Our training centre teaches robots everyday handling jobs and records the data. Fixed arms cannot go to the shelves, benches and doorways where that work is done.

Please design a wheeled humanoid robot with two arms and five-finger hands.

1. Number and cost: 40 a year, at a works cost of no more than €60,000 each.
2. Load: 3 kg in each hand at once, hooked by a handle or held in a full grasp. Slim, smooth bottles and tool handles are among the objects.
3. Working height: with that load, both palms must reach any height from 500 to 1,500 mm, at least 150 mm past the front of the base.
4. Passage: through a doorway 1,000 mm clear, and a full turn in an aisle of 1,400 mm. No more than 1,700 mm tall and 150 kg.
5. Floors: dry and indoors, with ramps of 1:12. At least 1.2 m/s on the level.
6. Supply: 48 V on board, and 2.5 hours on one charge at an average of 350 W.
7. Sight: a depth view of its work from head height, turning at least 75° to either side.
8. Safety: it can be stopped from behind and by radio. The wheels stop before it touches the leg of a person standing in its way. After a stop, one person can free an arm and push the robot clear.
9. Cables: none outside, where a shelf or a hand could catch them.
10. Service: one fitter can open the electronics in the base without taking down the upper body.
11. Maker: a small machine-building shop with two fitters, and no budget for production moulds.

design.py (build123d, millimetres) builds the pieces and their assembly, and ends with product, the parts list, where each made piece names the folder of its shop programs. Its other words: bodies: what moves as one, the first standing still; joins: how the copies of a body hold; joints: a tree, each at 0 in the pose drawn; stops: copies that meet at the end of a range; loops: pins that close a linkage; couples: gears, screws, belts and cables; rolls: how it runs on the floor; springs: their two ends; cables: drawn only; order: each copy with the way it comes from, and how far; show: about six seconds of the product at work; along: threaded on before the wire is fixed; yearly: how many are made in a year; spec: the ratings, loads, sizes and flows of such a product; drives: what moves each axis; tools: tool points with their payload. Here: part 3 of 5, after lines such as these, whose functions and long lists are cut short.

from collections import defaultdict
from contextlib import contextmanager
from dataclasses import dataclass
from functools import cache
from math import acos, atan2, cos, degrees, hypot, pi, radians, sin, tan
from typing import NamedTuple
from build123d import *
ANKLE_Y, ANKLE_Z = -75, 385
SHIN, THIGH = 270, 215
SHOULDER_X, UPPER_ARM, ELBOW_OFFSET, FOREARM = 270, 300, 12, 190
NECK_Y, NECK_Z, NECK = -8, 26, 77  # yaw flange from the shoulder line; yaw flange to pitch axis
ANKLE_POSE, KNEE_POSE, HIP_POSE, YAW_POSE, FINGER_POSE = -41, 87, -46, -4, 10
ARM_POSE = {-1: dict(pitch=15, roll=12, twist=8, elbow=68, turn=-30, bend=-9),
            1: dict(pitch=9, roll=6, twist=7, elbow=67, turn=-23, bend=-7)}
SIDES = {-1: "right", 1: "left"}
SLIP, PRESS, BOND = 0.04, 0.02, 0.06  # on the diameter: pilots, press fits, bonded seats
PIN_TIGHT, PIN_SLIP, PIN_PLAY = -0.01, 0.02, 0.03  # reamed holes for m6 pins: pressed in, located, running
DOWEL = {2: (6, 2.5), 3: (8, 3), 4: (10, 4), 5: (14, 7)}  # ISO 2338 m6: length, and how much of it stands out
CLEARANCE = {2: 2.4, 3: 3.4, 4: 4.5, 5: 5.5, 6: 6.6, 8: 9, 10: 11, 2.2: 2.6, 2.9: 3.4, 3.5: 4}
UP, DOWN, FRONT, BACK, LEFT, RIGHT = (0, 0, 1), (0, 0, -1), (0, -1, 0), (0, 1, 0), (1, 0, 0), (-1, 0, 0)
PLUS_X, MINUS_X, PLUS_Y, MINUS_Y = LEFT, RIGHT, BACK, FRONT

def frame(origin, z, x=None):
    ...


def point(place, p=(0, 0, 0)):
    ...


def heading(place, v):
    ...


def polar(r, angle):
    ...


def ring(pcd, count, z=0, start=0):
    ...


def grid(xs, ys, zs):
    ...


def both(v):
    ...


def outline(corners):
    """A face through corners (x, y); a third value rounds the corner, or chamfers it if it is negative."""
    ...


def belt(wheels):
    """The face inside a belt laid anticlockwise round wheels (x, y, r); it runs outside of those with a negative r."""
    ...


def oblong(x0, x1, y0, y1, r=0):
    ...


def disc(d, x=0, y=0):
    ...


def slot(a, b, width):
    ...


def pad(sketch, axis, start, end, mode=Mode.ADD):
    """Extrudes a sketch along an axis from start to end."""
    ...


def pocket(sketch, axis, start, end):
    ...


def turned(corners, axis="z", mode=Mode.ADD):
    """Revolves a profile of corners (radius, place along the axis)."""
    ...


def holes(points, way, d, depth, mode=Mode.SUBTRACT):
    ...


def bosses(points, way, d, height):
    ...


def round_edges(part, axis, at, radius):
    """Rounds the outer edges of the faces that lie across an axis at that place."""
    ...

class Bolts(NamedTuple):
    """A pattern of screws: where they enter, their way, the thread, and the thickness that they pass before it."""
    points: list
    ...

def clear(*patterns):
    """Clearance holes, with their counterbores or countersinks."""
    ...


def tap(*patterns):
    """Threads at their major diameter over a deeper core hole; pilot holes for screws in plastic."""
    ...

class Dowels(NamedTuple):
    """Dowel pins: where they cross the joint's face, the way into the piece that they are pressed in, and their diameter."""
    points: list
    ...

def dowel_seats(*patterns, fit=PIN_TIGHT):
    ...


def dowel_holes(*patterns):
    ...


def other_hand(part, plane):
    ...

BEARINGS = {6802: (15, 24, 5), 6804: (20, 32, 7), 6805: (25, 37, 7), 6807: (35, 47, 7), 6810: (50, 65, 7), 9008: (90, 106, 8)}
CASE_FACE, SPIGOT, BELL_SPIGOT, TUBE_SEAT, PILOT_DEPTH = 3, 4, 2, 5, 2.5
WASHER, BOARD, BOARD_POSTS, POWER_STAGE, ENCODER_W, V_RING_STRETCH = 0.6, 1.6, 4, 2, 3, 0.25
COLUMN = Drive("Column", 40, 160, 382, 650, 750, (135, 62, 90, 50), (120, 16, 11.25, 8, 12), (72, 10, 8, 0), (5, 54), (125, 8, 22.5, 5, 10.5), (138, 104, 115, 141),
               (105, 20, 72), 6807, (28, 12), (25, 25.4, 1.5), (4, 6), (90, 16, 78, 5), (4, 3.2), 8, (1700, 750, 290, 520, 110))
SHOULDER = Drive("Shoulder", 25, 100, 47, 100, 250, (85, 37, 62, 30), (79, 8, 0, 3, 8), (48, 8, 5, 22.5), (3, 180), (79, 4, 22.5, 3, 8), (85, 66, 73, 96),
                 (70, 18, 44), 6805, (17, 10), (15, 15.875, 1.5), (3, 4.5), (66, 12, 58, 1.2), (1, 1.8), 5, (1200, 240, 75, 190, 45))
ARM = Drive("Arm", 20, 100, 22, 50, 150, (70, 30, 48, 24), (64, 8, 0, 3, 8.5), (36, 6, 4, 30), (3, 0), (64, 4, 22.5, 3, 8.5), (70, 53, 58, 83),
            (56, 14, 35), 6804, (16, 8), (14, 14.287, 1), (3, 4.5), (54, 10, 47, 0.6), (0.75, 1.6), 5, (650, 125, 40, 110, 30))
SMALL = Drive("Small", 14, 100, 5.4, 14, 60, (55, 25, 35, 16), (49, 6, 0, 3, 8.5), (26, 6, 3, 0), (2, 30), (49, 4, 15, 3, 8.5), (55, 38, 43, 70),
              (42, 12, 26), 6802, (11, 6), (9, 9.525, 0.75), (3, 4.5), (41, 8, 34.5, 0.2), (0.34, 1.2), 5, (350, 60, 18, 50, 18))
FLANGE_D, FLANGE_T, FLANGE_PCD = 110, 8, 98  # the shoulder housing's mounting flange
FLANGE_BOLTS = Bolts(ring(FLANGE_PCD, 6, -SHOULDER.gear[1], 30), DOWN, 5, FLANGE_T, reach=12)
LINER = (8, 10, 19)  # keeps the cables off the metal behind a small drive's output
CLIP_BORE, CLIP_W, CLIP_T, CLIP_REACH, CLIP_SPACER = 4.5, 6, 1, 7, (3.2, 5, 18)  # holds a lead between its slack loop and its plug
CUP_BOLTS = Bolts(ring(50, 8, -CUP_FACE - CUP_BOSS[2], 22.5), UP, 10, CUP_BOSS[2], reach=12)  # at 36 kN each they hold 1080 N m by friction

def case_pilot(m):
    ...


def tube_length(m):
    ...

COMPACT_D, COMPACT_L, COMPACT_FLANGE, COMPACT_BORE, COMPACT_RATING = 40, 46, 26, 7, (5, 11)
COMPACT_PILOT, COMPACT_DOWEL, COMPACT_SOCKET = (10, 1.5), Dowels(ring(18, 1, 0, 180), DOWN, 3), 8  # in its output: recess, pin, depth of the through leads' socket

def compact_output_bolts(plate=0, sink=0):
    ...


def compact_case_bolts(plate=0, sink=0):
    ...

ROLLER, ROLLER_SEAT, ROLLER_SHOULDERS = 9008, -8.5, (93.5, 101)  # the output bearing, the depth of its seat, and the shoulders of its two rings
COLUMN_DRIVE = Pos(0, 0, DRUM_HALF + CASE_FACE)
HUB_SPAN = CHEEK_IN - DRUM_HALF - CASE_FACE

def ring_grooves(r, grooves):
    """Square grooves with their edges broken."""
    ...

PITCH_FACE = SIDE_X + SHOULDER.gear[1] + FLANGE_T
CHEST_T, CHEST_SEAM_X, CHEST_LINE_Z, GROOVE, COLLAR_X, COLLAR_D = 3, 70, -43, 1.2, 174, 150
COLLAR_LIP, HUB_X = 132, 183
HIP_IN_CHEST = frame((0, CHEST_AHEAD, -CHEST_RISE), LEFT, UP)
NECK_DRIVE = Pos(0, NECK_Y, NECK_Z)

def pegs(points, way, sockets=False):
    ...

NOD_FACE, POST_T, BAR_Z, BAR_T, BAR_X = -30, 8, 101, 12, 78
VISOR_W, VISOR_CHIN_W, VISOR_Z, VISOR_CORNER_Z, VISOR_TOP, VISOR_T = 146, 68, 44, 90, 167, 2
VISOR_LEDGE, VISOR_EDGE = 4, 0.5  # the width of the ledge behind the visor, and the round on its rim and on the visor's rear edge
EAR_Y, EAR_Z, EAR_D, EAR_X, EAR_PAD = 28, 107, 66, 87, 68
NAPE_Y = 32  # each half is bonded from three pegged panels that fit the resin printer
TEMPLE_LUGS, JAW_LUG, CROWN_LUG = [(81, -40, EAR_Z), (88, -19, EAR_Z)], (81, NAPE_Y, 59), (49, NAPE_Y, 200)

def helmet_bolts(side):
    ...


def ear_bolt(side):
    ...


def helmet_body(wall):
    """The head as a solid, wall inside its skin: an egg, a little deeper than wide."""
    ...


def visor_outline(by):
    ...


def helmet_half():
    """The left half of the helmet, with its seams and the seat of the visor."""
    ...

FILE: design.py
def make_left_face_shell():
    """Chin and cheek, with the pad under the ear that is screwed to the head bar."""
    with BuildPart() as shell:
        add(helmet_half())
        pad(oblong(-120, NAPE_Y, -20, EAR_Z), "x", 0, 120, Mode.INTERSECT)
        pad(disc(EAR_PAD, EAR_Y, EAR_Z), "x", BAR_X - 4, EAR_X)
        pocket(oblong(EAR_Y - 16.3, EAR_Y + 16.3, BAR_Z - 0.3, BAR_Z + BAR_T + 0.3), "x", 60, BAR_X)
        clear(helmet_bolts(1), ear_bolt(1))
        pegs(TEMPLE_LUGS, UP)
        pegs([JAW_LUG], BACK)
    return shell.part


def make_left_brow_shell():
    with BuildPart() as shell:
        add(helmet_half())
        pad(oblong(-120, NAPE_Y, EAR_Z, 240), "x", 0, 120, Mode.INTERSECT)
        pegs(TEMPLE_LUGS, UP, sockets=True)
        pegs([CROWN_LUG], BACK)
    return shell.part


def make_left_nape_shell():
    with BuildPart() as shell:
        add(helmet_half())
        pad(oblong(NAPE_Y, 120, -20, 240), "x", 0, 120, Mode.INTERSECT)
        pegs([JAW_LUG, CROWN_LUG], BACK, sockets=True)
    return shell.part


def make_right_face_shell():
    return other_hand(make_left_face_shell(), Plane.YZ)


def make_right_brow_shell():
    return other_hand(make_left_brow_shell(), Plane.YZ)


def make_right_nape_shell():
    return other_hand(make_left_nape_shell(), Plane.YZ)


def make_visor():
    with BuildPart() as visor:
        pad(visor_outline(0.3), "y", -120, 0)
        add(helmet_body(0), mode=Mode.INTERSECT)
        add(helmet_body(VISOR_T), mode=Mode.SUBTRACT)
        fillet(visor.faces().filter_by(GeomType.BSPLINE).sort_by(lambda face: face.bounding_box().max.Y)[-1].edges(), VISOR_EDGE)
    return visor.part


def make_ear():
    r = EAR_D / 2
    with BuildPart() as ear:
        turned([(CLEARANCE[3] / 2, 0), (r, 0), (r, 8, 3), (r - 7, 8), (r - 7, 6), (r - 9, 6), (r - 9, 10, 1), (r - 16, 10), (r - 17, 8), (9, 8), (8, 10), (4, 10), (4, 7), (CLEARANCE[3] / 2, 7)])
    return ear.part


# ---------------------------------------------------------------- Arms
# Shoulder and upper arm are drawn hanging from the shoulder's centre, the forearm from the elbow. Both arms take the same pieces.
HUB_REACH = SHOULDER_X - PITCH_FACE  # shoulder's centre to the pitch flange
HUB_D, HUB_INNER, HUB_OUTER = 120, SHOULDER_X - HUB_X, 72
ROLL_FACE, YOKE_T, YOKE_R, YOKE_FOOT, YOKE_W, YOKE_STEP = -44, 13.5, 40, -27.5, 56, 50
YOKE_BACK = ROLL_FACE - 1.5  # the cheek stands on a boss, clear of the heads of the gear's screws
CATCH_Y = YOKE_BACK - 3.2  # the step on the cheek that holds the front cap
HOOK_W, HOOK_T, HOOK_CATCH = 20, 2.2, 0.6
CAP_PEGS, CAP_PEG = grid([38], [ROLL_FACE - YOKE_T], both(17)), (6, 6)  # set the front cap on the cheek: places; diameter, length
CAP_R, CAP_EDGE, CAP_FRONT, CAP_REAR, SHELL_T = 69.5, 13, -67, 70, 2.5
BAND_R, BAND_HALF, BAND_RECESS, BAND_WEB, BAND_FOOT = 65, 22, 114, 10, 100
CUFF_D, CUFF_TOP, CUFF_PLATE, CUFF_END, GAP_RING = 142, -82, 9, -108, 8
TWIST_FACE, SLEEVE_D, SLEEVE_KNEE, TONGUE_D, TONGUE_END, ARM_PLATE_T = -95, 144, -203, 64, -248, 10
ELBOW_FACE, ELBOW_RING_T, ELBOW_R, ELBOW_OUT, ELBOW_STEP, STEM_W = -36, 8, 38, -55, 55, 48
DRUM_D, DRUM_END, DRUM_NECK = 78, 58, 56
PLATE_IN, PLATE_W, PLATE_KNEE, PLATE_STEP, PLATE_END = -32, 44, 88, -44, 146
WRIST_RING_D, WRIST_RING_T, FORE_SLEEVE_D = 88, 10, 94
WRIST_HUB_D, WRIST_HUB_T, WRIST_COLLAR_END, WRIST_CHEEK_T, BEND_FACE = 72, 8, 180, 6, 22
CABLE_WAY = 10  # two cables side by side
GAP_STUDS, HUB_SEAMS, SLEEVE_SEAMS = (8, 3.5), (12, 1.8, 1), (-145, -35)  # round the gap ring: count, diameter; across the hub's rim: count, width, depth; down the sleeve: angles
HUB_GROOVES = [(HUB_REACH - HUB_OUTER - 8, 2, 1)]

ROLL_DRIVE = frame((0, ROLL_FACE, 0), FRONT, LEFT)
TWIST_DRIVE = Pos(0, 0, TWIST_FACE)
ELBOW_DRIVE = frame((ELBOW_FACE, 0, 0), RIGHT, UP)
TURN_DRIVE = frame((0, ELBOW_OFFSET, -PLATE_END - CASE_FACE), DOWN, BACK)
SHOULDER_HUB = frame((HUB_REACH, 0, 0), RIGHT, UP)

ARM_PLATE_Z = TWIST_FACE - ARM.housing[3]
ELBOW_IN = ELBOW_FACE + CASE_FACE
STEM_TOP = UPPER_ARM + ARM_PLATE_Z - ARM_PLATE_T
BAND_SEAT = ROLL_FACE + SHOULDER.gear[1] + FLANGE_T
WRIST_HUB_Z = WRIST_RING_T + 2 - CASE_FACE
WRIST_RISE = FOREARM - PLATE_END - CASE_FACE  # forearm flange to wrist axis
BEND_DRIVE = frame((0, BEND_FACE, WRIST_RISE), PLUS_Y, UP)

SHOULDER_HUB_BOLTS = SHOULDER.output_bolts(HUB_REACH - HUB_OUTER, 15)
YOKE_BOLTS = Bolts(grid([HUB_INNER], (-48, -35), both(20)), RIGHT, 6, HUB_INNER - HUB_OUTER, 6.5)
ROLL_BOLTS = SHOULDER.output_bolts(YOKE_T).moved(ROLL_DRIVE)
CUFF_BOLTS = Bolts(grid(both(42), both(13), [CUFF_TOP - CUFF_PLATE]), UP, 5, CUFF_PLATE, reach=11)
TWIST_BOLTS = ARM.output_bolts(CUFF_TOP - TWIST_FACE, 4.5).moved(TWIST_DRIVE)
REAR_CAP_BOLTS = Bolts([(x, CAP_REAR, z) for x, z, _ in ring(FLANGE_PCD + 2, 3, 0, 0)], FRONT, 3, CAP_REAR - BAND_SEAT - BAND_WEB, CAP_REAR - BAND_SEAT - BAND_WEB - 4)
ARM_PLATE_BOLTS = ARM.bell_bolts(ARM_PLATE_T, 5).moved(TWIST_DRIVE)
STEM_BOLTS = Bolts(grid([-46], (-15, 0, 15), [ARM_PLATE_Z]), DOWN, 5, ARM_PLATE_T)
SLEEVE_BOLTS = Bolts(grid(both(36), both(45), [TONGUE_END]), UP, 3, ARM_PLATE_Z - ARM_PLATE_T - TONGUE_END, ARM_PLATE_Z - ARM_PLATE_T - TONGUE_END - 4)
ELBOW_CASE_BOLTS = ARM.case_bolts(ELBOW_RING_T, 3.4).moved(ELBOW_DRIVE)
DRUM_BOLTS = Bolts([(ELBOW_OUT + 3, 0, ELBOW_STEP + 12)], LEFT, 2.9, ELBOW_IN - ELBOW_OUT - 3, 11, "TAPPING", 9)
ELBOW_BOLTS = ARM.output_bolts(ELBOW_FACE - ELBOW_OUT - 3).moved(ELBOW_DRIVE)
RING_BOLTS = Bolts(grid([-37], [ELBOW_OFFSET + y for y in (-11, 0, 11)], [-PLATE_END - WRIST_RING_T]), UP, 4, WRIST_RING_T, 4.4, reach=11)
TURN_CASE_BOLTS = SMALL.case_bolts(WRIST_RING_T, 3.5).moved(TURN_DRIVE)
FORE_SLEEVE_BOLTS = [Bolts([(x, ELBOW_OFFSET + y, -PLATE_END - WRIST_RING_T / 2)], (-x / hypot(x, y), -y / hypot(x, y), 0), 3, (FORE_SLEEVE_D - WRIST_RING_D) / 2, head="ISO10642", reach=7)
                     for x, y in (polar(FORE_SLEEVE_D / 2, a) for a in (0, 90))]
WRIST_HUB_BOLTS = SMALL.output_bolts(WRIST_HUB_Z + WRIST_HUB_T, 3)
WRIST_CHEEK_Y = BEND_FACE - COMPACT_L
WRIST_CHEEK_BOLTS = Bolts(grid((-8, 0, 8), [WRIST_CHEEK_Y - WRIST_CHEEK_T / 2], [WRIST_HUB_Z]), UP, 3, WRIST_HUB_T, 3.5, reach=5.5)
COLLAR_BOLT = Bolts([(0, WRIST_HUB_D / 2 + 2.1, WRIST_HUB_Z + 5)], MINUS_Y, 3, 2.1, head="ISO7380")
BEND_CASE_BOLTS = compact_case_bolts(WRIST_CHEEK_T, 2).moved(BEND_DRIVE)

# Two dowels set each link to the next
YOKE_DOWELS = Dowels(grid([HUB_OUTER], [-41.5], both(11.5)), RIGHT, 4)
CUFF_DOWELS = Dowels(grid(both(42), [0], [CUFF_TOP]), UP, 4)
STEM_DOWELS = Dowels(grid([-38], both(19.5), [ARM_PLATE_Z - ARM_PLATE_T]), DOWN, 4)
RING_DOWELS = Dowels(grid([-35.5], [ELBOW_OFFSET + y for y in both(19)], [-PLATE_END]), UP, 3)
WRIST_CHEEK_DOWELS = Dowels(grid(both(14.5), [WRIST_CHEEK_Y - WRIST_CHEEK_T / 2], [WRIST_HUB_Z + WRIST_HUB_T]), UP, 3)


def hub_seams():
    count, width, depth = HUB_SEAMS
    return [Rot(Z=360 * (k + 0.5) / count) * slot((HUB_D / 2 - depth + width / 2 + 0.1, 0), (HUB_D / 2 + 3, 0), width) for k in range(count)]


def make_shoulder_hub():
    pilot, boss, back, face = (SHOULDER.gear[3] - SLIP) / 2, SHOULDER.gear[2] / 2, HUB_REACH - HUB_INNER, HUB_REACH - HUB_OUTER
    with BuildPart() as hub:
        turned([(9, -2), (pilot, -2, -0.5), (pilot, 0), (boss, 0, -0.5), (boss, back), (HUB_D / 2, back, -1), (HUB_D / 2, face, -2), (9, face)])
        pocket(slot((0, 0), (0, -42), CABLE_WAY), "z", face - 10, face)
        ring_grooves(HUB_D / 2, HUB_GROOVES)
        for seam in hub_seams():
            pocket(seam, "z", sum(HUB_GROOVES[0][:2]), face)
        clear(SHOULDER_HUB_BOLTS, YOKE_BOLTS.moved(SHOULDER_HUB.inverse()))
        dowel_holes(SHOULDER.output_dowel, YOKE_DOWELS.moved(SHOULDER_HUB.inverse()))
    return hub.part


def make_shoulder_cheek():
    front = ROLL_FACE - YOKE_T
    with BuildPart() as cheek:
        for r, start, end in ((YOKE_R, front, CATCH_Y), (YOKE_R - 2, CATCH_Y, YOKE_BACK)):
            pad(belt([(0, 0, r), (YOKE_STEP, -YOKE_W / 2, 0), (HUB_OUTER, -YOKE_W / 2, 0), (HUB_OUTER, YOKE_W / 2, 0), (YOKE_STEP, YOKE_W / 2, 0)]), "y", start, end)
        pad(oblong(YOKE_STEP, HUB_OUTER, *both(YOKE_W / 2)), "y", YOKE_BACK, YOKE_FOOT)
        pad(disc(SHOULDER.gear[2] - 1), "y", YOKE_BACK, ROLL_FACE)
        pad(disc(SHOULDER.gear[3] - SLIP), "y", ROLL_FACE, ROLL_FACE + 2)
        pocket(disc(22), "y", front, ROLL_FACE + 2)
        pocket(slot((0, 0), (HUB_OUTER, 0), CABLE_WAY), "y", front, front + 6.5)
        pocket(slot((YOKE_STEP + 8, 0), (HUB_OUTER, 0), CABLE_WAY), "y", front, YOKE_FOOT)
        holes(CAP_PEGS, BACK, CAP_PEG[0] + 0.2, CAP_PEG[1] + 1)
        clear(ROLL_BOLTS)
        tap(YOKE_BOLTS)
        dowel_seats(YOKE_DOWELS)
        dowel_holes(SHOULDER.output_dowel.moved(ROLL_DRIVE))
    return cheek.part


def make_shoulder_band():
    """Holds the roll drive by its flange, and carries the arm on its foot."""
    with BuildPart() as band:
        pad(belt([(0, 0, BAND_R), (-BAND_FOOT / 2, CUFF_TOP, 0), (BAND_FOOT / 2, CUFF_TOP, 0)]), "y", *both(BAND_HALF))
        pocket(disc(BAND_RECESS), "y", -BAND_HALF, BAND_SEAT)
        pocket(disc(BAND_RECESS), "y", BAND_SEAT + BAND_WEB, BAND_HALF)
        pocket(disc(SHOULDER.housing[0] + SLIP), "y", *both(BAND_HALF))
        pocket(oblong(-28, 28, CUFF_TOP + 4, -62, 7), "y", -BAND_HALF + 4, BAND_HALF)
        pocket(slot((0, -50), (0, -66), 14), "y", BAND_SEAT + BAND_WEB, BAND_HALF)
        holes([(0, 0, CUFF_TOP)], UP, 16, 4)
        tap(FLANGE_BOLTS._replace(reach=BAND_WEB).moved(ROLL_DRIVE), CUFF_BOLTS, REAR_CAP_BOLTS)
        dowel_seats(CUFF_DOWELS)
    return band.part


def cap_dome(rim, face):
    """A shoulder cap between its rim and its face, both along y."""
    way, r = (face - rim) / abs(face - rim), CAP_R
    turned([(r, rim), (r, face - way * 2, CAP_EDGE), (r - CAP_EDGE - 1, face - way * 2), (r - CAP_EDGE - 1, face, 1.5), (0, face), (0, face - way * (SHELL_T + 1.5)),
            (r - SHELL_T, face - way * (SHELL_T + 1.5), CAP_EDGE - SHELL_T), (r - SHELL_T, rim)], "y")


def make_front_cap():
    """Two pegs in the cheek keep it from sliding. Two hooks snap behind the cheek's round end and two behind its flanks, inboard; their ramps
    draw the pads beside them onto its face, and let go to a firm pull."""
    roof, front, hook, barb = CAP_FRONT + SHELL_T + 1, ROLL_FACE - YOKE_T, YOKE_R + 0.15, YOKE_R - HOOK_CATCH
    flank = degrees(atan2(YOKE_W / 2, YOKE_STEP) + acos(YOKE_R / hypot(YOKE_W / 2, YOKE_STEP)))
    with BuildPart() as cap:
        cap_dome(-BAND_HALF - 1, CAP_FRONT)
        pocket(oblong(30, CAP_R + 1, *both(YOKE_W / 2 + 1.5)), "y", front - 0.5, 0)
        for side in SIDES:
            for seat in (Rot(Y=side * 135), Rot(Y=side * flank) * Pos(0, 0, side * (HOOK_W / 2 + 3))):
                extrude(seat * Pos(0, 0, -HOOK_W / 2) * outline([(hook, roof), (hook + HOOK_T + 1, roof), (hook + HOOK_T, front), (hook + HOOK_T, CATCH_Y + 3.2), (hook + 0.5, CATCH_Y + 3.2),
                                                                (barb, CATCH_Y + 1), (barb, CATCH_Y + HOOK_CATCH), (hook, CATCH_Y - 0.2)]), amount=HOOK_W)
                extrude(seat * Pos(0, 0, -5) * oblong(YOKE_R - 7, YOKE_R - 3, roof, front), amount=10)
        bosses(CAP_PEGS, FRONT, CAP_PEG[0] + 4, front - roof)
        bosses(CAP_PEGS, BACK, *CAP_PEG)
        chamfer(cap.edges().filter_by(GeomType.CIRCLE).filter_by_position(Axis.Y, front + CAP_PEG[1] - 0.01, front + CAP_PEG[1] + 0.01), 0.8)
    return cap.part


def make_rear_cap():
    with BuildPart() as cap:
        cap_dome(BAND_HALF + 1, CAP_REAR)
        bosses(REAR_CAP_BOLTS.at(1), FRONT, 10, REAR_CAP_BOLTS.thick - 1)
        clear(REAR_CAP_BOLTS)
        for side in SIDES:
            pocket(oblong(*sorted((side * (CAP_R - 0.7), side * (CAP_R + 1))), *both(GROOVE / 2)), "y", BAND_HALF, CAP_REAR)
    return cap.part


def make_arm_cuff():
    r, pilot, under = CUFF_D / 2, (ARM.gear[3] - SLIP) / 2, CUFF_TOP - CUFF_PLATE
    with BuildPart() as cuff:
        turned([(8, CUFF_TOP), (r, CUFF_TOP, -3), (r, CUFF_END, -0.5), (r - 3, CUFF_END), (r - 3, under), (ARM.gear[2] / 2, under), (ARM.gear[2] / 2, TWIST_FACE),
                (pilot, TWIST_FACE), (pilot, TWIST_FACE - 2), (8, TWIST_FACE - 2)])
        clear(TWIST_BOLTS, CUFF_BOLTS)
        dowel_holes(ARM.output_dowel.moved(TWIST_DRIVE), CUFF_DOWELS)
    return cuff.part


def make_gap_ring():
    """Closes the turning gap between cuff and sleeve."""
    r = CUFF_D / 2
    with BuildPart() as piece:
        turned([(r - 5.5, CUFF_END + 6), (r - 3.1, CUFF_END + 6), (r - 3.1, CUFF_END), (r - 1, CUFF_END), (r - 1, CUFF_END - GAP_RING + 1),
                (r - 3.1, CUFF_END - GAP_RING + 1), (r - 3.1, CUFF_END - GAP_RING - 3), (r - 5.5, CUFF_END - GAP_RING - 3)])
        for x, y, z in ring(CUFF_D, GAP_STUDS[0], CUFF_END - (GAP_RING - 1) / 2, 15):
            bosses([(x, y, z)], (-x, -y, 0), GAP_STUDS[1], 2)
    return piece.part


def make_arm_plate():
    with BuildPart() as plate:
        pad(belt([(36, 45, 7), (-36, 45, 7), (-48, 20, 8), (-48, -20, 8), (-36, -45, 7), (36, -45, 7)]), "z", ARM_PLATE_Z - ARM_PLATE_T, ARM_PLATE_Z)
        pad(disc(ARM.housing[2] - SLIP), "z", ARM_PLATE_Z, ARM_PLATE_Z + 1.2)
        pocket(disc(ARM.housing[2] - 4), "z", ARM_PLATE_Z - ARM_PLATE_T, ARM_PLATE_Z + 1.2)
        clear(ARM_PLATE_BOLTS, STEM_BOLTS)
        dowel_holes(STEM_DOWELS)
        tap(SLEEVE_BOLTS._replace(reach=ARM_PLATE_T))
    return plate.part


def make_front_sleeve():
    """Half of the upper arm's cover, screwed up against the arm plate."""
    r, neck, top, t = SLEEVE_D / 2, TONGUE_D / 2, CUFF_END - GAP_RING, SHELL_T
    with BuildPart() as room:
        turned([(0, top), (r - t, top), (r - t, SLEEVE_KNEE + 1.2, 16 - t), (neck + 1 - t, -229.6, 14 + t), (neck - t, TONGUE_END), (0, TONGUE_END)])
        holes(SLEEVE_BOLTS.points, UP, 11, SLEEVE_BOLTS.thick)
    with BuildPart() as sleeve:
        turned([(0, top), (r, top, -1), (r, top - 11), (r - 0.7, top - 11.7), (r, top - 12.4), (r, SLEEVE_KNEE, 16), (neck + 1, -231, 14), (neck, TONGUE_END, -0.8), (0, TONGUE_END)])
        add(room.part, mode=Mode.SUBTRACT)
        pad(oblong(-r - 1, r + 1, -r - 1, -0.2), "z", TONGUE_END, top, Mode.INTERSECT)
        pocket(oblong(ELBOW_OUT - 1, -14, *both(STEM_W / 2 + 1)), "z", TONGUE_END, ARM_PLATE_Z)
        for angle in SLEEVE_SEAMS:
            pocket(Rot(Z=angle) * oblong(r - 0.6, r + 1, *both(GROOVE / 2)), "z", TONGUE_END, top - 11.7)
        clear(SLEEVE_BOLTS)
    return sleeve.part


def make_rear_sleeve():
    return other_hand(make_front_sleeve(), Plane.XZ)


def make_elbow_cheek():
    """Drawn from the elbow's axis."""
    ring_out = ELBOW_IN - ELBOW_RING_T
    with BuildPart() as cheek:
        pad(belt([(0, 0, ELBOW_R), (STEM_W / 2 + 20, ELBOW_STEP - 4, -20), (STEM_W / 2, STEM_TOP, 0), (-STEM_W / 2, STEM_TOP, 0), (-STEM_W / 2 - 20, ELBOW_STEP - 4, -20)]), "x", ring_out, ELBOW_IN)
        pad(oblong(*both(STEM_W / 2), ELBOW_STEP, STEM_TOP), "x", ELBOW_OUT, ring_out)
        pocket(disc(case_pilot(ARM)), "x", ring_out, ELBOW_IN)
        pocket(slot((0, ELBOW_STEP + 12), (0, ELBOW_STEP + 24), 16), "x", ELBOW_OUT, ELBOW_OUT + 3)
        clear(ELBOW_CASE_BOLTS, DRUM_BOLTS)
        tap(STEM_BOLTS.moved(Pos(0, 0, UPPER_ARM)))
        dowel_seats(STEM_DOWELS.moved(Pos(0, 0, UPPER_ARM)))
    return cheek.part


def make_elbow_drum():
    """Covers the elbow's drive; its neck and the duct along its top hide the cable."""
    r, bore, top = DRUM_D / 2, ARM.housing[0] / 2 + 0.4, ELBOW_STEP + 20
    rib = lambda x: [(r, x - 0.8), (r - 0.8, x), (r, x + 0.8)]
    with BuildPart() as drum:
        turned([(0, ELBOW_IN), (r, ELBOW_IN, -1), *rib(-22), *rib(26), *rib(42), (r, DRUM_END, 5), (0, DRUM_END)], "x")
        pad(disc(DRUM_NECK), "z", 0, top)
        pad(oblong(-12, 12, 0, top), "x", ELBOW_IN, -20)
        pad(oblong(*both(CABLE_WAY / 2 + 2.5), 0, r + 5, 3), "x", 0, DRUM_END - 2)
        pocket(disc(2 * bore), "x", ELBOW_IN, DRUM_END - 2)
        pocket(disc(DRUM_NECK - 5) & oblong(-18, DRUM_NECK, *both(DRUM_NECK)), "z", 0, top)
        pocket(oblong(*both(CABLE_WAY / 2), 0, r + 3), "x", 0, DRUM_END - 4)
        pocket(Rot(Z=160) * oblong(r - 0.7, r + 1, *both(GROOVE / 2)), "x", -22, DRUM_END - 6)
        tap(DRUM_BOLTS)
    return drum.part


def make_forearm_plate():
    low, high, inner = ELBOW_OFFSET - PLATE_W / 2, ELBOW_OFFSET + PLATE_W / 2, ELBOW_IN - ELBOW_RING_T - 1
    side = belt([(0, 0, ELBOW_R), (low - 40, -PLATE_KNEE, -40), (low, -PLATE_END, 0), (high, -PLATE_END, 0), (high, -PLATE_KNEE, 0)])
    with BuildPart() as plate:
        pad(side, "x", ELBOW_OUT, PLATE_IN)
        pocket(oblong(-60, 60, -ELBOW_STEP - 5, 60), "x", inner, PLATE_IN)
        pocket(oblong(-60, 60, -PLATE_END, -PLATE_KNEE), "x", ELBOW_OUT, PLATE_STEP)
        pad(disc(ARM.gear[2] - 2), "x", inner, ELBOW_FACE)
        pad(disc(ARM.gear[3] - SLIP), "x", ELBOW_FACE, ELBOW_FACE + 2)
        pocket(disc(2 * ELBOW_R - 10), "x", ELBOW_OUT, ELBOW_OUT + 2)
        pocket(disc(ARM.gear[2]), "x", ELBOW_OUT, ELBOW_OUT + 6)
        pocket(disc(16), "x", ELBOW_OUT, ELBOW_FACE + 2)
        pocket(slot((0, 0), (0, -72), 7), "x", inner - 5, PLATE_IN)
        holes([(ELBOW_OUT, ELBOW_OFFSET + 8, 7 - PLATE_KNEE)], LEFT, 4.5, 5)
        clear(ELBOW_BOLTS)
        tap(RING_BOLTS)
        dowel_seats(RING_DOWELS)
        dowel_holes(ARM.output_dowel.moved(ELBOW_DRIVE))
    return plate.part


def make_elbow_hub():
    """The bright disc under the elbow's screws; it closes the cable way."""
    seat = ELBOW_FACE - ELBOW_OUT - 6
    with BuildPart() as hub:
        turned([(0, seat), (ARM.gear[2] / 2 - 0.1, seat, -0.3), (ARM.gear[2] / 2 - 0.1, seat + 3, -0.5), (11, seat + 3), (11, seat + 7, -1), (6, seat + 7, -0.5), (6, seat + 3), (0, seat + 3)])
        clear(ARM.output_bolts(seat + 3))
    return hub.part


def make_wrist_ring():
    with BuildPart() as piece:
        turned([(case_pilot(SMALL) / 2, -CASE_FACE, -0.4), (WRIST_RING_D / 2, -CASE_FACE, -0.5), (WRIST_RING_D / 2, WRIST_RING_T - CASE_FACE, -0.5), (case_pilot(SMALL) / 2, WRIST_RING_T - CASE_FACE, -0.4)])
        clear(*(b.moved(TURN_DRIVE.inverse()) for b in (RING_BOLTS, TURN_CASE_BOLTS)))
        tap(*(b.moved(TURN_DRIVE.inverse()) for b in FORE_SLEEVE_BOLTS))
        dowel_holes(RING_DOWELS.moved(TURN_DRIVE.inverse()))
    return piece.part


def make_forearm_sleeve():
    r, bore, end = FORE_SLEEVE_D / 2, WRIST_RING_D / 2 + 0.1, -PLATE_END - WRIST_RING_T + 0.5
    with BuildPart() as sleeve:
        turned([(31, -56), (31, -54), (34, -54), (r, -67, 10), (r, end, -1), (bore, end), (bore, -68.5, 7)])
        pocket(outline([(-PLATE_W / 2 - 0.5, -PLATE_END - 0.5), (PLATE_W / 2 + 0.5, -PLATE_END - 0.5), (PLATE_W / 2 + 0.5, -PLATE_KNEE), (PLATE_W / 2 + 3, -50),
                        (-PLATE_W / 2 - 15, -50), (-PLATE_W / 2 - 0.5, -PLATE_KNEE - 4)]), "x", -r - 1, -20)
        pocket(slot((-16, -69), (16, -69), 5), "y", -r - 1, -20)
        clear(*(b.moved(Pos(0, -ELBOW_OFFSET)) for b in FORE_SLEEVE_BOLTS))
    return sleeve.part


def make_wrist_hub():
    bore, pilot, boss, top = (LINER[1] + 0.1) / 2, (SMALL.gear[3] - SLIP) / 2, SMALL.gear[2] / 2, WRIST_HUB_Z + WRIST_HUB_T
    with BuildPart() as hub:
        turned([(bore, -2), (pilot, -2, -0.4), (pilot, 0), (boss, 0, -0.4), (boss, WRIST_HUB_Z), (WRIST_HUB_D / 2, WRIST_HUB_Z, -0.5), (WRIST_HUB_D / 2, top, -0.5), (bore, top, -0.5)])
        clear(WRIST_HUB_BOLTS, WRIST_CHEEK_BOLTS)
        tap(COLLAR_BOLT)
        dowel_holes(SMALL.output_dowel, WRIST_CHEEK_DOWELS)
    return hub.part


def make_wrist_cheek():
    foot, r = WRIST_HUB_Z + WRIST_HUB_T, COMPACT_D / 2
    with BuildPart() as cheek:
        pad(belt([(0, WRIST_RISE, r), (-r + 2, foot, 0), (r - 2, foot, 0)]), "y", WRIST_CHEEK_Y - WRIST_CHEEK_T, WRIST_CHEEK_Y)
        pocket(disc(12.5, 0, WRIST_RISE), "y", WRIST_CHEEK_Y - WRIST_CHEEK_T, WRIST_CHEEK_Y)
        clear(BEND_CASE_BOLTS)
        tap(WRIST_CHEEK_BOLTS)
        dowel_seats(WRIST_CHEEK_DOWELS)
    return cheek.part


def make_wrist_collar():
    r, end = WRIST_HUB_D / 2 + 0.1, WRIST_COLLAR_END - PLATE_END - CASE_FACE
    with BuildPart() as collar:
        turned([(r, WRIST_HUB_Z + 2), (r + 2, WRIST_HUB_Z + 2, -0.8), (r + 2, end - 7), (r + 1.3, end - 6.3), (r + 2, end - 5.6), (r + 2, end, -1), (r, end)])
        for angle in (50, 230):
            pocket(Rot(Z=angle) * oblong(r + 1.4, r + 3, *both(GROOVE / 2)), "z", WRIST_HUB_Z, end - 6.3)
        clear(COLLAR_BOLT._replace(thick=4))
    return collar.part


# ---------------------------------------------------------------- Hands
# The right hand is drawn from the wrist axis: x to the fingers, y to the thumb, z out of its back.
# Each knuckle is canted outward about its finger, so that the fingers, fanned when open, close side by side with 1 mm and more between their tips.
KNUCKLES = {"index": (86, 34, 18, 12), "middle": (92, 11.5, 5, 4), "ring": (89, -11, -8, -4), "little": (81, -33, -21, -12)}  # x, y, splay, cant
THUMB_SWING, THUMB_KNUCKLE, THUMB_SPLAY = (36, 31), (48, 64), 40
PALM_HEEL, PALM_LOW, PALM_HIGH, BACK_HIGH, PALM_EDGE, KNUCKLE_GAP = 22, -17, 6, 16, 3, 9.5
HAND_EAR_R, HAND_EAR_T, HAND_EAR_END, HAND_LEAD = 14, 8, 37.5, (30, 10)
PROXIMAL, MIDDLE, DISTAL, FINGER_W, FINGER_H, FINGER_EDGE = 38, 28, 32, 17, 16, 4
TONGUE, FORK_GAP, FORK_CUT, ROOT_CUT, FORK_CORNER, SHOULDER_CUT = 8, 11, 10, 13, 2.5, 8.6
ANCHOR, CRANK = polar(5, 30), polar(6, -50)  # a link's pin on the segment before, and on the one after
LINK_T, LINK_W, LINK_EYE, LINK_LANE, PIN_D, KEY = 0.91, 2.5, 4.2, 4.3, 2, 3
KEY_TIGHT, KEY_L, KEY_GROOVE, E_RING = -0.03, 20.5, 0.7, (2.3, 6.3, 0.6, 1.94)  # the seat grips all of the key steel's h9; DIN 6799: groove, outside, thickness, mouth
LANE_W, LANE_TOP, THRUST_D = 3.5, 4.2, 4  # the link's slot, open to the palm's side
PAD_T, FINGER_PAD, PAD_X = 1.5, 9, {PROXIMAL: 23, MIDDLE: 13.4}
# The worm actuator: a 10 mm gear motor lies beside the output, and its worm drives a 12 mm steel wheel
# Four fingers press a 65 mm bottle into the palm with 18 N at their rating and 36 N at their peak, which on rubber holds 4.6 kg; a tip gives 6 to 11 N.
# At the peak each actuator draws 0.5 A and the hand 3 A, until the grasp is made: the worms then keep it without current.
MICRO_L, MICRO_W, MICRO_HEAD, MICRO_HUB, MICRO_WHEEL, WORM_DROP, MICRO_RATING = 36, 10, 7, 6, 12, 8, (0.5, 1)
MICRO_FOOT = -WORM_DROP - MICRO_W / 2
HAND_BOARD, HAND_BOARD_X, HAND_SPACER = (31, 34), 50, (2.2, 4, 1.5)  # two nylon spacers keep its underside off the palm
HAND_BOARD_HOLES = [(-4.5, -13.5, 0), (-4.5, 13.5, 0)]

# The plugs go in from the side, and their leads lie level with the board
HAND_PLUGS = {"wrist": (-11.5, 0), "thumb swing": (-11.9, -11.5), "thumb": (-11.9, 11.5), "index": (11.9, 12), "middle": (11.9, 4), "ring": (11.9, -4), "little": (11.9, -12)}
HAND_PLUG_Z, THUMB_LEAD = PALM_HIGH + HAND_SPACER[2] + BOARD + 1.4, -27

MICRO_THREADS = Bolts(grid((-16, -30), [0], [MICRO_FOOT]), UP, 2, 0, reach=4)
THUMB_MICRO = Rot(X=180)  # the thumb's actuator lies the other way up
HAND_DRIVE = frame((0, -BEND_FACE, 0), MINUS_Y, PLUS_X)
HAND_BOLTS = compact_output_bolts(HAND_EAR_T, 3.2).moved(HAND_DRIVE)
EAR_BOLTS = Bolts([(26.5, -BEND_FACE - HAND_EAR_T, -9), (33, -BEND_FACE - HAND_EAR_T, 1)], PLUS_Y, 4, HAND_EAR_T)
EAR_DOWELS = Dowels([(34, -BEND_FACE, -9.5), (25.5, -BEND_FACE, 0.5)], PLUS_Y, 3)
PALM_MICRO_BOLTS = MICRO_THREADS._replace(points=MICRO_THREADS.at(PALM_LOW - 1 - MICRO_FOOT), thick=MICRO_FOOT - PALM_LOW + 1, sink=3)
THUMB_MICRO_BOLTS = MICRO_THREADS._replace(points=MICRO_THREADS.at(-3), thick=3).moved(THUMB_MICRO)
HAND_BACK_BOLTS = Bolts([(26.5, -10, BACK_HIGH), (26.5, 16.5, BACK_HIGH), (74, -19.5, BACK_HIGH), (76, 19.5, BACK_HIGH)], DOWN, 2, BACK_HIGH - PALM_HIGH, 6)
HAND_BOARD_PLACE = Pos(HAND_BOARD_X, 0, PALM_HIGH + HAND_SPACER[2])
HAND_BOARD_BOLTS = Bolts([(x, y, BOARD) for x, y, _ in HAND_BOARD_HOLES], DOWN, 2, BOARD + HAND_SPACER[2], reach=5)


def handed(pattern, hand):
    """A pattern of screws or dowels of the right hand, for either hand."""
    x, y, z = pattern.way
    return pattern._replace(points=[(u, hand * v, w) for u, v, w in pattern.points], way=(x, hand * y, z))


def knuckle(name, hand=1, canted=True):
    x, y, splay, cant = KNUCKLES[name]
    return Pos(x, hand * y) * Rot(Z=hand * splay) * Rot(X=hand * cant * canted)


def swing_place(hand=1):
    return Pos(THUMB_SWING[0], hand * THUMB_SWING[1]) * Rot(Z=hand * 90)


def thumb_place(hand=1):
    return Pos(THUMB_KNUCKLE[0], hand * THUMB_KNUCKLE[1]) * Rot(Z=hand * THUMB_SPLAY) * Rot(X=-hand * 90)


def link_length(segment):
    return hypot(segment + CRANK[0] - ANCHOR[0], CRANK[1] - ANCHOR[1])


def curl(segment, flex):
    """How far the next joint bends when the one at the root of this segment bends by flex."""
    x, z = polar(hypot(*ANCHOR), degrees(atan2(ANCHOR[1], ANCHOR[0])) + flex)
    reach, crank = hypot(x - segment, z), hypot(*CRANK)
    angle = atan2(z, x - segment) + acos((reach ** 2 + crank ** 2 - link_length(segment) ** 2) / (2 * reach * crank)) - 2 * pi
    return degrees(atan2(CRANK[1], CRANK[0]) - angle)


def palm_outline(by):
    tip = lambda name, y: tuple(point(knuckle(name, canted=False), (-KNUCKLE_GAP - by, y, 0)))[:2]
    side, r = THUMB_SWING[1] - KNUCKLE_GAP - by, PALM_EDGE + 0.5
    return outline([(PALM_HEEL + by, by - BEND_FACE, r - by), (HAND_EAR_END + 3 + by / 2, by - BEND_FACE, r + by), (43 + by / 2, by - 30, 8 - by), (*tip("little", -10 + by), r), (*tip("little", 11), r),
                    (*tip("ring", 10), r), (*tip("middle", 11), r), (*tip("index", 10 - by), r), (47 + by, 31 - by, r), (47 + by, side, r), (PALM_HEEL + by, side, r - by)])


def micro_seat():
    return oblong(-MICRO_L - 1, -KNUCKLE_GAP + 6, *both(MICRO_W / 2 + 0.15), FORK_CORNER)


def palm_blank():
    """The right palm before the fingers' canted seats are cut."""
    with BuildPart() as palm:
        pad(palm_outline(0), "z", PALM_LOW, PALM_HIGH)
        round_edges(palm, Axis.Z, PALM_LOW, PALM_EDGE)
        pocket(swing_place() * micro_seat(), "z", MICRO_FOOT, PALM_HIGH)
        clear(PALM_MICRO_BOLTS.moved(swing_place()))
        tap(EAR_BOLTS, HAND_BACK_BOLTS, HAND_BOARD_BOLTS.moved(HAND_BOARD_PLACE))
        dowel_seats(EAR_DOWELS)
    return palm.part


def make_right_palm():
    with BuildPart() as palm:
        add(palm_blank())
        for seat in map(knuckle, KNUCKLES):
            extrude(seat * Pos(0, 0, MICRO_FOOT) * micro_seat(), amount=PALM_HIGH - MICRO_FOOT + 3, mode=Mode.SUBTRACT)
            clear(PALM_MICRO_BOLTS.moved(seat))
    return palm.part


def make_left_palm():
    return other_hand(make_right_palm(), Plane.XZ)


def make_palm_pad():
    """The right hand's; turned over, the left one's. Its holes leave the actuators' screws free."""
    with BuildPart() as piece:
        pad(outline([(42, -19, 4), (62, -24, 4), (72, -12, 10), (73, 10, 10), (68, 27, 4), (51, 22, 4), (42, 14, 4)]), "z", 0, PAD_T)
        holes([(*tuple(point(knuckle(name), PALM_MICRO_BOLTS.points[1]))[:2], 0) for name in ("middle", "ring")], UP, 4.5, PAD_T)
    return piece.part


def make_right_hand_flange():
    """Centred and pinned on the wrist's output, and pinned to the palm; the hand's lead lies in the groove on its outside."""
    out = -BEND_FACE - HAND_EAR_T
    with BuildPart() as flange:
        pad(belt([(0, 0, HAND_EAR_R), *((HAND_EAR_END - 3, z, 3) for z in both(HAND_EAR_R - 3))]), "y", out, -BEND_FACE)
        pad(disc(COMPACT_PILOT[0] - SLIP), "y", -BEND_FACE, COMPACT_PILOT[1] - BEND_FACE)
        pocket(disc(COMPACT_BORE), "y", out, COMPACT_PILOT[1] - BEND_FACE)
        pocket(slot((0, 0), (14, 0), 4) + slot((14, 0), HAND_LEAD, 4), "y", out, out + 4.5)
        pocket(oblong(HAND_LEAD[0] - 5, HAND_LEAD[0] + 4, HAND_LEAD[1] - 2.5, HAND_EAR_R + 3, 2), "y", out, -BEND_FACE)
        clear(HAND_BOLTS, EAR_BOLTS)
        dowel_holes(COMPACT_DOWEL.moved(HAND_DRIVE), EAR_DOWELS)
    return flange.part


def make_left_hand_flange():
    return other_hand(make_right_hand_flange(), Plane.XZ)


def make_right_hand_back():
    with BuildPart() as back:
        pad(palm_outline(0), "z", PALM_HIGH, BACK_HIGH)
        round_edges(back, Axis.Z, BACK_HIGH, 2.8)
        pocket(palm_outline(1.6), "z", PALM_HIGH, BACK_HIGH - 1.8)
        bosses(HAND_BACK_BOLTS.at(1), DOWN, 6.6, HAND_BACK_BOLTS.thick - 1)
        pocket(oblong(37.4, 38.6, -40, 40), "z", BACK_HIGH - 0.6, BACK_HIGH)
        pocket(oblong(HAND_LEAD[0] - 3, HAND_LEAD[0] + 5, -BEND_FACE - 1, -BEND_FACE + 3), "z", PALM_HIGH, HAND_LEAD[1] + 2.5)
        pocket(oblong(THUMB_SWING[0] - 5, THUMB_SWING[0], 18, 23), "z", PALM_HIGH, BACK_HIGH - 2.2)
        clear(HAND_BACK_BOLTS)
    return back.part


def make_left_hand_back():
    return other_hand(make_right_hand_back(), Plane.XZ)


def make_hand_board():
    with BuildPart() as board:
        pad(oblong(*both(HAND_BOARD[0] / 2), *both(HAND_BOARD[1] / 2)), "z", 0, BOARD)
        holes(HAND_BOARD_HOLES, UP, 2.2, BOARD)
    return board.part


def square(size, x=0):
    return oblong(x - size / 2, x + size / 2, *both(size / 2))


def make_right_thumb_base():
    """Swings across the palm on its fork; the actuator that bends the thumb lies in its tray."""
    (x, y), half, gap = THUMB_SWING, MICRO_W / 2, FORK_GAP / 2
    flat = Pos(*THUMB_KNUCKLE) * Rot(Z=THUMB_SPLAY)
    corner = lambda along, across: tuple(point(flat, (along, across, 0)))[:2]
    meets = lambda along, at: corner(along, (corner(along, 0)[0] - at) / sin(radians(THUMB_SPLAY)))
    wall, heel, inner, outer = 3 - MICRO_FOOT, y - 4.5, x - FINGER_W / 2, x + FINGER_W / 2
    tail = corner(-MICRO_L, -half - 1)  # the flank stays flat as far as this, for the key's E-ring
    with BuildPart() as base:
        pad(outline([(inner, heel), (x - gap, heel), (x - gap, y + 14.5, FORK_CORNER), (x + gap, y + 14.5, FORK_CORNER), (x + gap, heel), (outer, heel), (*meets(-KNUCKLE_GAP, outer), 3),
                     (*corner(-KNUCKLE_GAP, wall), 1), (*corner(-MICRO_L, wall), 1), tail, (inner, tail[1], FORK_CORNER)]), "z", -half - 2.5, half)
        pocket(flat * oblong(-MICRO_L - 5, 0, -half - 0.15, -MICRO_FOOT), "z", -half, half)
        pocket(square(KEY + KEY_TIGHT, y), "x", inner - 2, outer + 2)
        clear(THUMB_MICRO_BOLTS.moved(thumb_place()))
    return base.part


def make_left_thumb_base():
    return other_hand(make_right_thumb_base(), Plane.XZ)


def make_micro_case():
    """With a stud on each side for a link."""
    hub, wheel = MICRO_HUB / 2 + 0.05, MICRO_WHEEL / 2 + 0.1
    with BuildPart() as case:
        pad(oblong(*both(MICRO_W / 2), MICRO_FOOT, MICRO_W / 2), "x", -MICRO_L, -KNUCKLE_GAP)
        fillet(case.edges().filter_by(Axis.Z).group_by(Axis.X)[0], 1.5)
        pad(belt([(0, 0, MICRO_HEAD), (-KNUCKLE_GAP, MICRO_W / 2, 0), (-KNUCKLE_GAP, -WORM_DROP - 4, 0), (2, -WORM_DROP, 4)]), "y", *both(TONGUE / 2))
        turned([(0, -4), (hub, -4), (hub, -2.05), (wheel, -2.05), (wheel, 2.05), (hub, 2.05), (hub, 4), (0, 4)], "y", Mode.SUBTRACT)
        for side in SIDES:
            bosses([(ANCHOR[0], side * TONGUE / 2, side * ANCHOR[1])], (0, side, 0), PIN_D, (FORK_GAP - TONGUE) / 2 - 0.2)
        tap(MICRO_THREADS)
    return case.part


def make_micro_output():
    hub, wheel = MICRO_HUB / 2, MICRO_WHEEL / 2
    with BuildPart() as output:
        turned([(0, -4), (hub, -4), (hub, -2), (wheel, -2), (wheel, 2), (hub, 2), (hub, 4), (0, 4)], "y")
        pocket(square(KEY + PIN_SLIP), "y", *both(TONGUE / 2))
    return output.part


KEY_GROOVES = [tuple(sorted((side * (FINGER_W / 2 + 0.05), side * (FINGER_W / 2 + 0.05 + KEY_GROOVE)))) for side in SIDES]


def make_knuckle_key():
    """The square shaft through the actuator's output and both cheeks of the finger, of bright key steel; an E-ring at each end shuts it in."""
    with BuildPart() as key:
        pad(square(KEY), "z", *both(KEY_L / 2))
        for groove in KEY_GROOVES:
            turned([(r, z) for r, ends in ((E_RING[0] / 2, groove), (KEY, groove[::-1])) for z in ends], mode=Mode.SUBTRACT)
    return key.part


def make_e_ring():
    groove, outside, thick, mouth = E_RING
    with BuildPart() as clip:
        pad(disc(outside) - disc(groove) - outline([(0, -mouth / 2), (1, -mouth / 2), (outside / 2, -2), (outside / 2, 2), (1, mouth / 2), (0, mouth / 2)]), "z", 0, thick)
    return clip.part


def finger_eye():
    """The pivot with its two thrust bosses, and the seat of the link's pin."""
    pad(disc(THRUST_D), "y", *both(FORK_GAP / 2 - 0.15))
    pocket(disc(PIN_D + PIN_PLAY), "y", *both(FORK_GAP / 2))
    pocket(disc(PIN_D + PIN_TIGHT, *CRANK), "y", *both(TONGUE / 2))

def segment_blank(length, edge=FINGER_EDGE):
    """A segment before its forks and the link's slot are cut: a bar with rounded edges, and its ends round about both joints."""
    with BuildPart() as blank:
        pad(slot((0, 0), (length, 0), FINGER_H), "y", *both(FINGER_W / 2))
        for side in SIDES if edge else ():
            round_edges(blank, Axis.Y, side * FINGER_W / 2, edge)
        pocket(disc(PIN_D + PIN_TIGHT, length), "y", *both(FINGER_W))
        if length == PROXIMAL:
            pocket(disc(KEY - 0.1), "y", *both(FINGER_W))
        else:
            for side in SIDES:
                pocket(oblong(-12, SHOULDER_CUT, -12, 12), "y", *sorted((side * TONGUE / 2, side * FINGER_W)))
            finger_eye()
    return blank.part


def segment_slots(length):
    """Cut from the palm's side: outline, and the height up to which each goes."""
    fork = lambda start, end: (oblong(start, end, *both(FORK_GAP / 2), FORK_CORNER), FINGER_H / 2)
    lane = lambda side, start: (oblong(start, length - 2, *sorted((side * FORK_GAP / 2, side * (FORK_GAP / 2 - LANE_W))), 1.7), LANE_TOP)
    return [fork(length - FORK_CUT, length + 14), *([fork(-14, ROOT_CUT), lane(1, 2)] if length == PROXIMAL else [lane(-1, SHOULDER_CUT - 2)])]


def make_proximal():
    with BuildPart() as segment:
        add(segment_blank(PROXIMAL))
        for shape, top in segment_slots(PROXIMAL):
            pocket(shape, "z", -FINGER_H / 2, top)
        pocket(square(KEY + KEY_TIGHT), "y", *both(FINGER_W))
        pocket(disc(PIN_D + PIN_TIGHT, PROXIMAL + ANCHOR[0], ANCHOR[1]), "y", -FINGER_W, 0)
    return segment.part


def make_middle():
    with BuildPart() as segment:
        add(segment_blank(MIDDLE))
        for shape, top in segment_slots(MIDDLE):
            pocket(shape, "z", -FINGER_H / 2, top)
    return segment.part


def tip_outline():
    return belt([(0, 0, FINGER_H / 2), (13, -16.5, -12), (DISTAL - 9, 0, 3.5), (13, 16.5, -12)])


def make_fingertip():
    with BuildPart() as tip:
        pad(tip_outline(), "y", *both(TONGUE / 2))
        finger_eye()
    return tip.part


def tip_cap_body():
    r = FINGER_H / 2
    with BuildPart() as body:
        turned([(0, SHOULDER_CUT), (r + 0.2, SHOULDER_CUT), (r - 0.6, DISTAL, r - 1), (0, DISTAL)], "x")
    return body.part


def make_tip_cap():
    with BuildPart() as cap:
        add(tip_cap_body())
        pocket(tip_outline(), "y", *both(TONGUE / 2))
    return cap.part


def make_finger_pad():
    with BuildPart() as piece:
        pad(oblong(*both(FINGER_PAD / 2), *both(FINGER_PAD / 2), 2), "z", 0, PAD_T)
    return piece.part


def finger_link(segment):
    length = link_length(segment)
    with BuildPart() as link:
        with BuildSketch():
            Rectangle(length, LINK_W, align=(Align.MIN, Align.CENTER))
            with Locations((0, 0), (length, 0)):
                Circle(LINK_EYE / 2)
                Circle((PIN_D + PIN_PLAY) / 2, mode=Mode.SUBTRACT)
        extrude(amount=LINK_T)
    return link.part


def make_long_link():
    return finger_link(PROXIMAL)


def make_short_link():
    return finger_link(MIDDLE)


# ---------------------------------------------------------------- Putting it together
PLACES, BODIES, STEPS, GROUPS = defaultdict(list), defaultdict(list, base=[]), [[]], []
JOINS, JOINTS, COUPLES, LOOPS, DRIVEN, STOPS, SPRINGS, TOOLS, WHEELS, BUILT_DRIVES, FASTENERS = [], [], [], [], [], [], [], [], [], [], {}


def copy(piece, body, place):
    PLACES[piece].append(place)
    BODIES[body].append(f"{piece}-{len(PLACES[piece])}")
    return BODIES[body][-1]


def copies(piece, shape):
    return [shape.moved(place) for place in PLACES[piece]]


def step(names, place, way, travel):
    STEPS[-1].append({"put": names, "from": heading(place, way), "travel": travel})


def put(piece, body, place, way=UP, travel=60, **joined):
    """Adds a copy that comes from that way of its own; glue=, press=, weld= or snap= name what it is joined to."""
    name = copy(piece, body, place)
    step([name], place, way, travel)
    for how, others in joined.items():
        JOINS.extend([name, other, how] for other in ([others] if isinstance(others, str) else others))
    return name


def fasten(body, place, *patterns, further=0, locked=False):
    for b in patterns:
        size = f"{b.size}x{b.length}" if b.head == "TAPPING" else f"M{b.size}x{b.length}"
        piece = {"ISO4762": "Cap screw", "ISO7380": "Button screw", "ISO10642": "Countersunk screw", "TAPPING": "Tapping screw"}[b.head] + " " + size
        if locked or b.head in ("ISO4762", "ISO7380") and b.thick - b.sink < b.size:  # too short a grip to keep its preload
            piece += ", thread lock"
        FASTENERS[piece] = f"{b.head} {size}"
        step([copy(piece, body, place * frame(p, -Vector(b.way))) for p in b.at(b.sink)], place, -Vector(b.way), b.length + b.sink + 2 + further)
    return STEPS[-1][-1]["put"]


@contextmanager
def aside(name, place, way, travel):
    """What is put inside this block is built on the bench, and then comes on as one."""
    STEPS.append([])
    yield
    GROUPS.append({"group": name, "steps": STEPS.pop()})
    step(["@" + name], place, way, travel)


def dowels(body, place, pattern, seat, join="press"):
    length, stand = DOWEL[pattern.d]
    pins = [copy(f"Dowel pin {pattern.d}x{length}", body, place * frame(Vector(p) - Vector(pattern.way) * stand, pattern.way)) for p in pattern.points]
    step(pins, place, -Vector(pattern.way), length)
    JOINS.extend([pin, seat, join] for pin in pins)


def put_pinned(piece, body, place, pattern, way=UP, travel=20):
    """Its dowels are pressed in on the bench."""
    with aside(f"{piece.lower()} {len(PLACES[piece]) + 1}", place, way, travel):
        name = put(piece, body, place)
        dowels(body, place, pattern, name)
    return name


def hinge(name, on, moves, place, axis, span=None, pose=0, **more):
    JOINTS.append({"name": name, "type": "hinge", "on": on, "moves": moves, "at": point(place), "axis": heading(place, axis),
                   **({"range": [end - pose for end in span]} if span else {}), **more})


def drive(joint, by, rating, speed, **more):
    DRIVEN.append({"joint": joint, "by": by, "rated": rating[0], "peak": rating[1], "speed": speed, **more})


def bearing(number, turning, standing, place, way, travel):
    rings = [copy(f"Bearing {number} inner ring", turning, place), copy(f"Bearing {number} outer ring", standing, place)]
    step(rings, place, way, travel)
    return rings


def housed_gear(m, fixed, turning, case, output):
    """Gives the flexspline, and the piece that carries the output's face."""
    gear = [copy(f"{m.name} reducer case", fixed, case), copy(f"{m.name} flexspline", turning, output)]
    step(gear, case, UP, m.gear[1])
    dowels(turning, output, m.output_dowel, gear[1])
    return gear[1], gear[1]


def column_gear(m, fixed, turning, case, output):
    """The same for the bare gear set, which comes into its sleeve from behind."""
    hub = put("Column hub", turning, output)
    dowels(turning, output * Pos(0, 0, HUB_SPAN), m.output_dowel, hub)
    sleeve = put("Drum sleeve", fixed, case, DOWN, 30)
    inner, outer = bearing(ROLLER, turning, fixed, case * Pos(0, 0, ROLLER_SEAT), UP, 30)
    JOINS.extend([[inner, hub, "glue"], [outer, sleeve, "glue"]])
    put("Bearing spacer", turning, output, UP, 20)
    gear = [copy("Column reducer case", fixed, case), copy("Column flexspline", turning, output)]
    step(gear, case, DOWN, m.gear[1])
    fasten(turning, output, CUP_BOLTS)
    return gear[1], hub


def board_screws(m, sides):
    """Those of a servo drive's three screws that stand to these sides of its first socket; 0 is the one across from it."""
    return m.board_bolts._replace(points=[m.board_bolts.points[1 - side] for side in sides])


def lead_clips(m, body, case, sides):
    bolts, high = board_screws(m, sides), CLIP_SPACER[2]
    step([copy("Clip spacer", body, case * frame(p, DOWN)) for p in bolts.points], case, DOWN, 30)
    step([copy("Lead clip", body, case * frame(p, DOWN, PLUS_X)) for p in bolts.at(-high)], case, DOWN, 12)
    fasten(body, case, bolts._replace(points=bolts.at(-high - 2 * CLIP_T), thick=bolts.thick + high + 2 * CLIP_T))


def joint_drive(m, joint, fixed, turning, case, output, speed, clipped=()):
    """Builds a drive whose housing belongs to the body fixed; case and output place its housing and its flange. The clipped screws of its board come with their clips."""
    (front, rear, floor, brake, end), (_, _, width), rotor = m.stations, BEARINGS[m.bearing], joint + " rotor"
    at, n = lambda depth: case * Pos(0, 0, -depth), m.name
    housing = put(f"{n} motor housing", fixed, case)
    put(f"{n} shaft seal", fixed, at(front - 0.5), UP, 12, press=housing)  # sold oversize, drawn as pressed in
    stator = put(f"{n} motor stator", fixed, at(front + width + 1 + m.motor[1]), DOWN, m.motor[1] + 10, glue=housing)
    with aside(joint + " shaft", case, DOWN, rear):  # each bearing is pressed on by its inner ring, with the shaft's other end on the anvil
        shaft = put(f"{n} rotor shaft", rotor, case)
        put(f"{n} tube bush", rotor, at(brake + 3), DOWN, m.bush[1] + 2, press=shaft)
        front_inner, front_outer = bearing(m.bearing, rotor, fixed, at(front + width), UP, front + width)
        magnets = put(f"{n} motor rotor", rotor, at(front + width + 1 + m.motor[1]), DOWN, brake - front + 5, glue=shaft)
        rear_inner, rear_outer = bearing(m.bearing, rotor, fixed, at(rear - BELL_SPIGOT + width), DOWN, brake - rear + 10)
    JOINS.extend([[shaft, front_inner, "press"], [rear_inner, shaft, "press"], [front_outer, housing, "glue"]])  # the outer ring slides in, in retaining compound
    generator = put(f"{n} wave generator", rotor, at(front - SPIGOT - 1), UP, front, press=shaft)  # the shaft's bare tail stands on the anvil
    with aside(joint + " bell", case, DOWN, brake - rear + 10):
        put(f"{n} end bell", fixed, case, glue=rear_outer)
        put(f"{n} wave washer", fixed, at(rear - BELL_SPIGOT + width + WASHER), UP, 12)
    pair = [copy(f"{n} brake magnet", fixed, case), copy(f"{n} brake disc", rotor, case)]
    step(pair, case, DOWN, end - floor + 5)
    JOINS.append([pair[1], shaft, "press"])
    put(f"{n} motor encoder ring", rotor, at(brake + 2.7), DOWN, end - brake + 5, glue=shaft)
    with aside(joint + " gear", case, UP, end):
        cup, flange = (column_gear if m is COLUMN else housed_gear)(m, fixed, turning, case, output)
        tube = put(f"{n} cable tube", turning, at(TUBE_SEAT + tube_length(m)), DOWN, front, glue=flange)
        put(f"{n} V-ring", turning, at(m.flange_depth), DOWN, end, press=tube)
    put(f"{n} output encoder ring", turning, at(TUBE_SEAT + tube_length(m)), DOWN, end - brake, glue=tube)
    board = put(f"{n} servo drive", fixed, case, DOWN, end - brake + 5)
    fasten(fixed, case, board_screws(m, [side for side in (1, 0, -1) if side not in clipped]))
    if m is COLUMN:
        put("Phase shorting relay", fixed, case, DOWN, 25, glue=board)
    else:
        put(f"{n} tube guard", turning, at(TUBE_SEAT + tube_length(m)), DOWN, 15, press=tube)
    BUILT_DRIVES.append((m, fixed, case))
    hinge(rotor, fixed, rotor, case, UP)
    COUPLES.append({"follows": rotor, "drive": joint, "ratio": -m.ratio, "between": [generator, cup], "unit": True})
    drive(joint, [stator, magnets], (m.rated, m.peak), speed, brake=True)


def compact_actuator(joint, fixed, turning, case, output, speed, way, travel):
    with aside(joint + " actuator", case, way, travel):
        pair = [copy("Compact actuator case", fixed, case), copy("Compact actuator output", turning, output)]
        step(pair, case, way, travel)
        dowels(turning, output, COMPACT_DOWEL, pair[1], "glue")
    drive(joint, pair, COMPACT_RATING, speed, brake=True)


WORLD = Pos()
ANKLE_AT = frame((0, ANKLE_Y, ANKLE_Z), LEFT, UP)
SHIN_AT = ANKLE_AT * Rot(Z=ANKLE_POSE)
THIGH_AT = SHIN_AT * Pos(SHIN, 0) * Rot(Z=KNEE_POSE)
FORK_AT = THIGH_AT * Pos(THIGH, 0) * Rot(Z=HIP_POSE)
CHEST_AT = FORK_AT * HIP_IN_CHEST.inverse()
NECK_AT = CHEST_AT * NECK_DRIVE * Rot(Z=YAW_POSE)
HEAD_AT = NECK_AT * Pos(0, 0, NECK)
ANKLE_DRIVE_AT, KNEE_DRIVE_AT, HIP_DRIVE_AT = (p * COLUMN_DRIVE for p in (ANKLE_AT * Rot(Z=180), THIGH_AT, THIGH_AT * Pos(THIGH, 0) * Rot(Z=180)))


class Arm:
    """The frames of one arm's links."""

    def __init__(self, side, pitch, roll, twist, elbow, turn, bend):
        centre = CHEST_AT * Pos(side * SHOULDER_X, 0, 0) * Rot(X=pitch)
        self.side, self.name = side, SIDES[side]
        self.centre, self.yoke = centre, centre * Rot(Y=90 + side * 90)
        self.band = centre * Rot(Y=-side * roll)
        self.upper = self.band * Rot(Z=twist)
        self.elbow = self.upper * Pos(0, 0, -UPPER_ARM)
        self.fore = self.elbow * Rot(X=-elbow)
        self.wrist = self.fore * TURN_DRIVE * Rot(Z=turn)
        self.hand = self.wrist * frame((0, 0, WRIST_RISE), (0, side, 0), UP) * Rot(Y=bend)
        self.cheek = self.wrist * Rot(Z=-90)


ARMS = [Arm(side, **pose) for side, pose in ARM_POSE.items()]
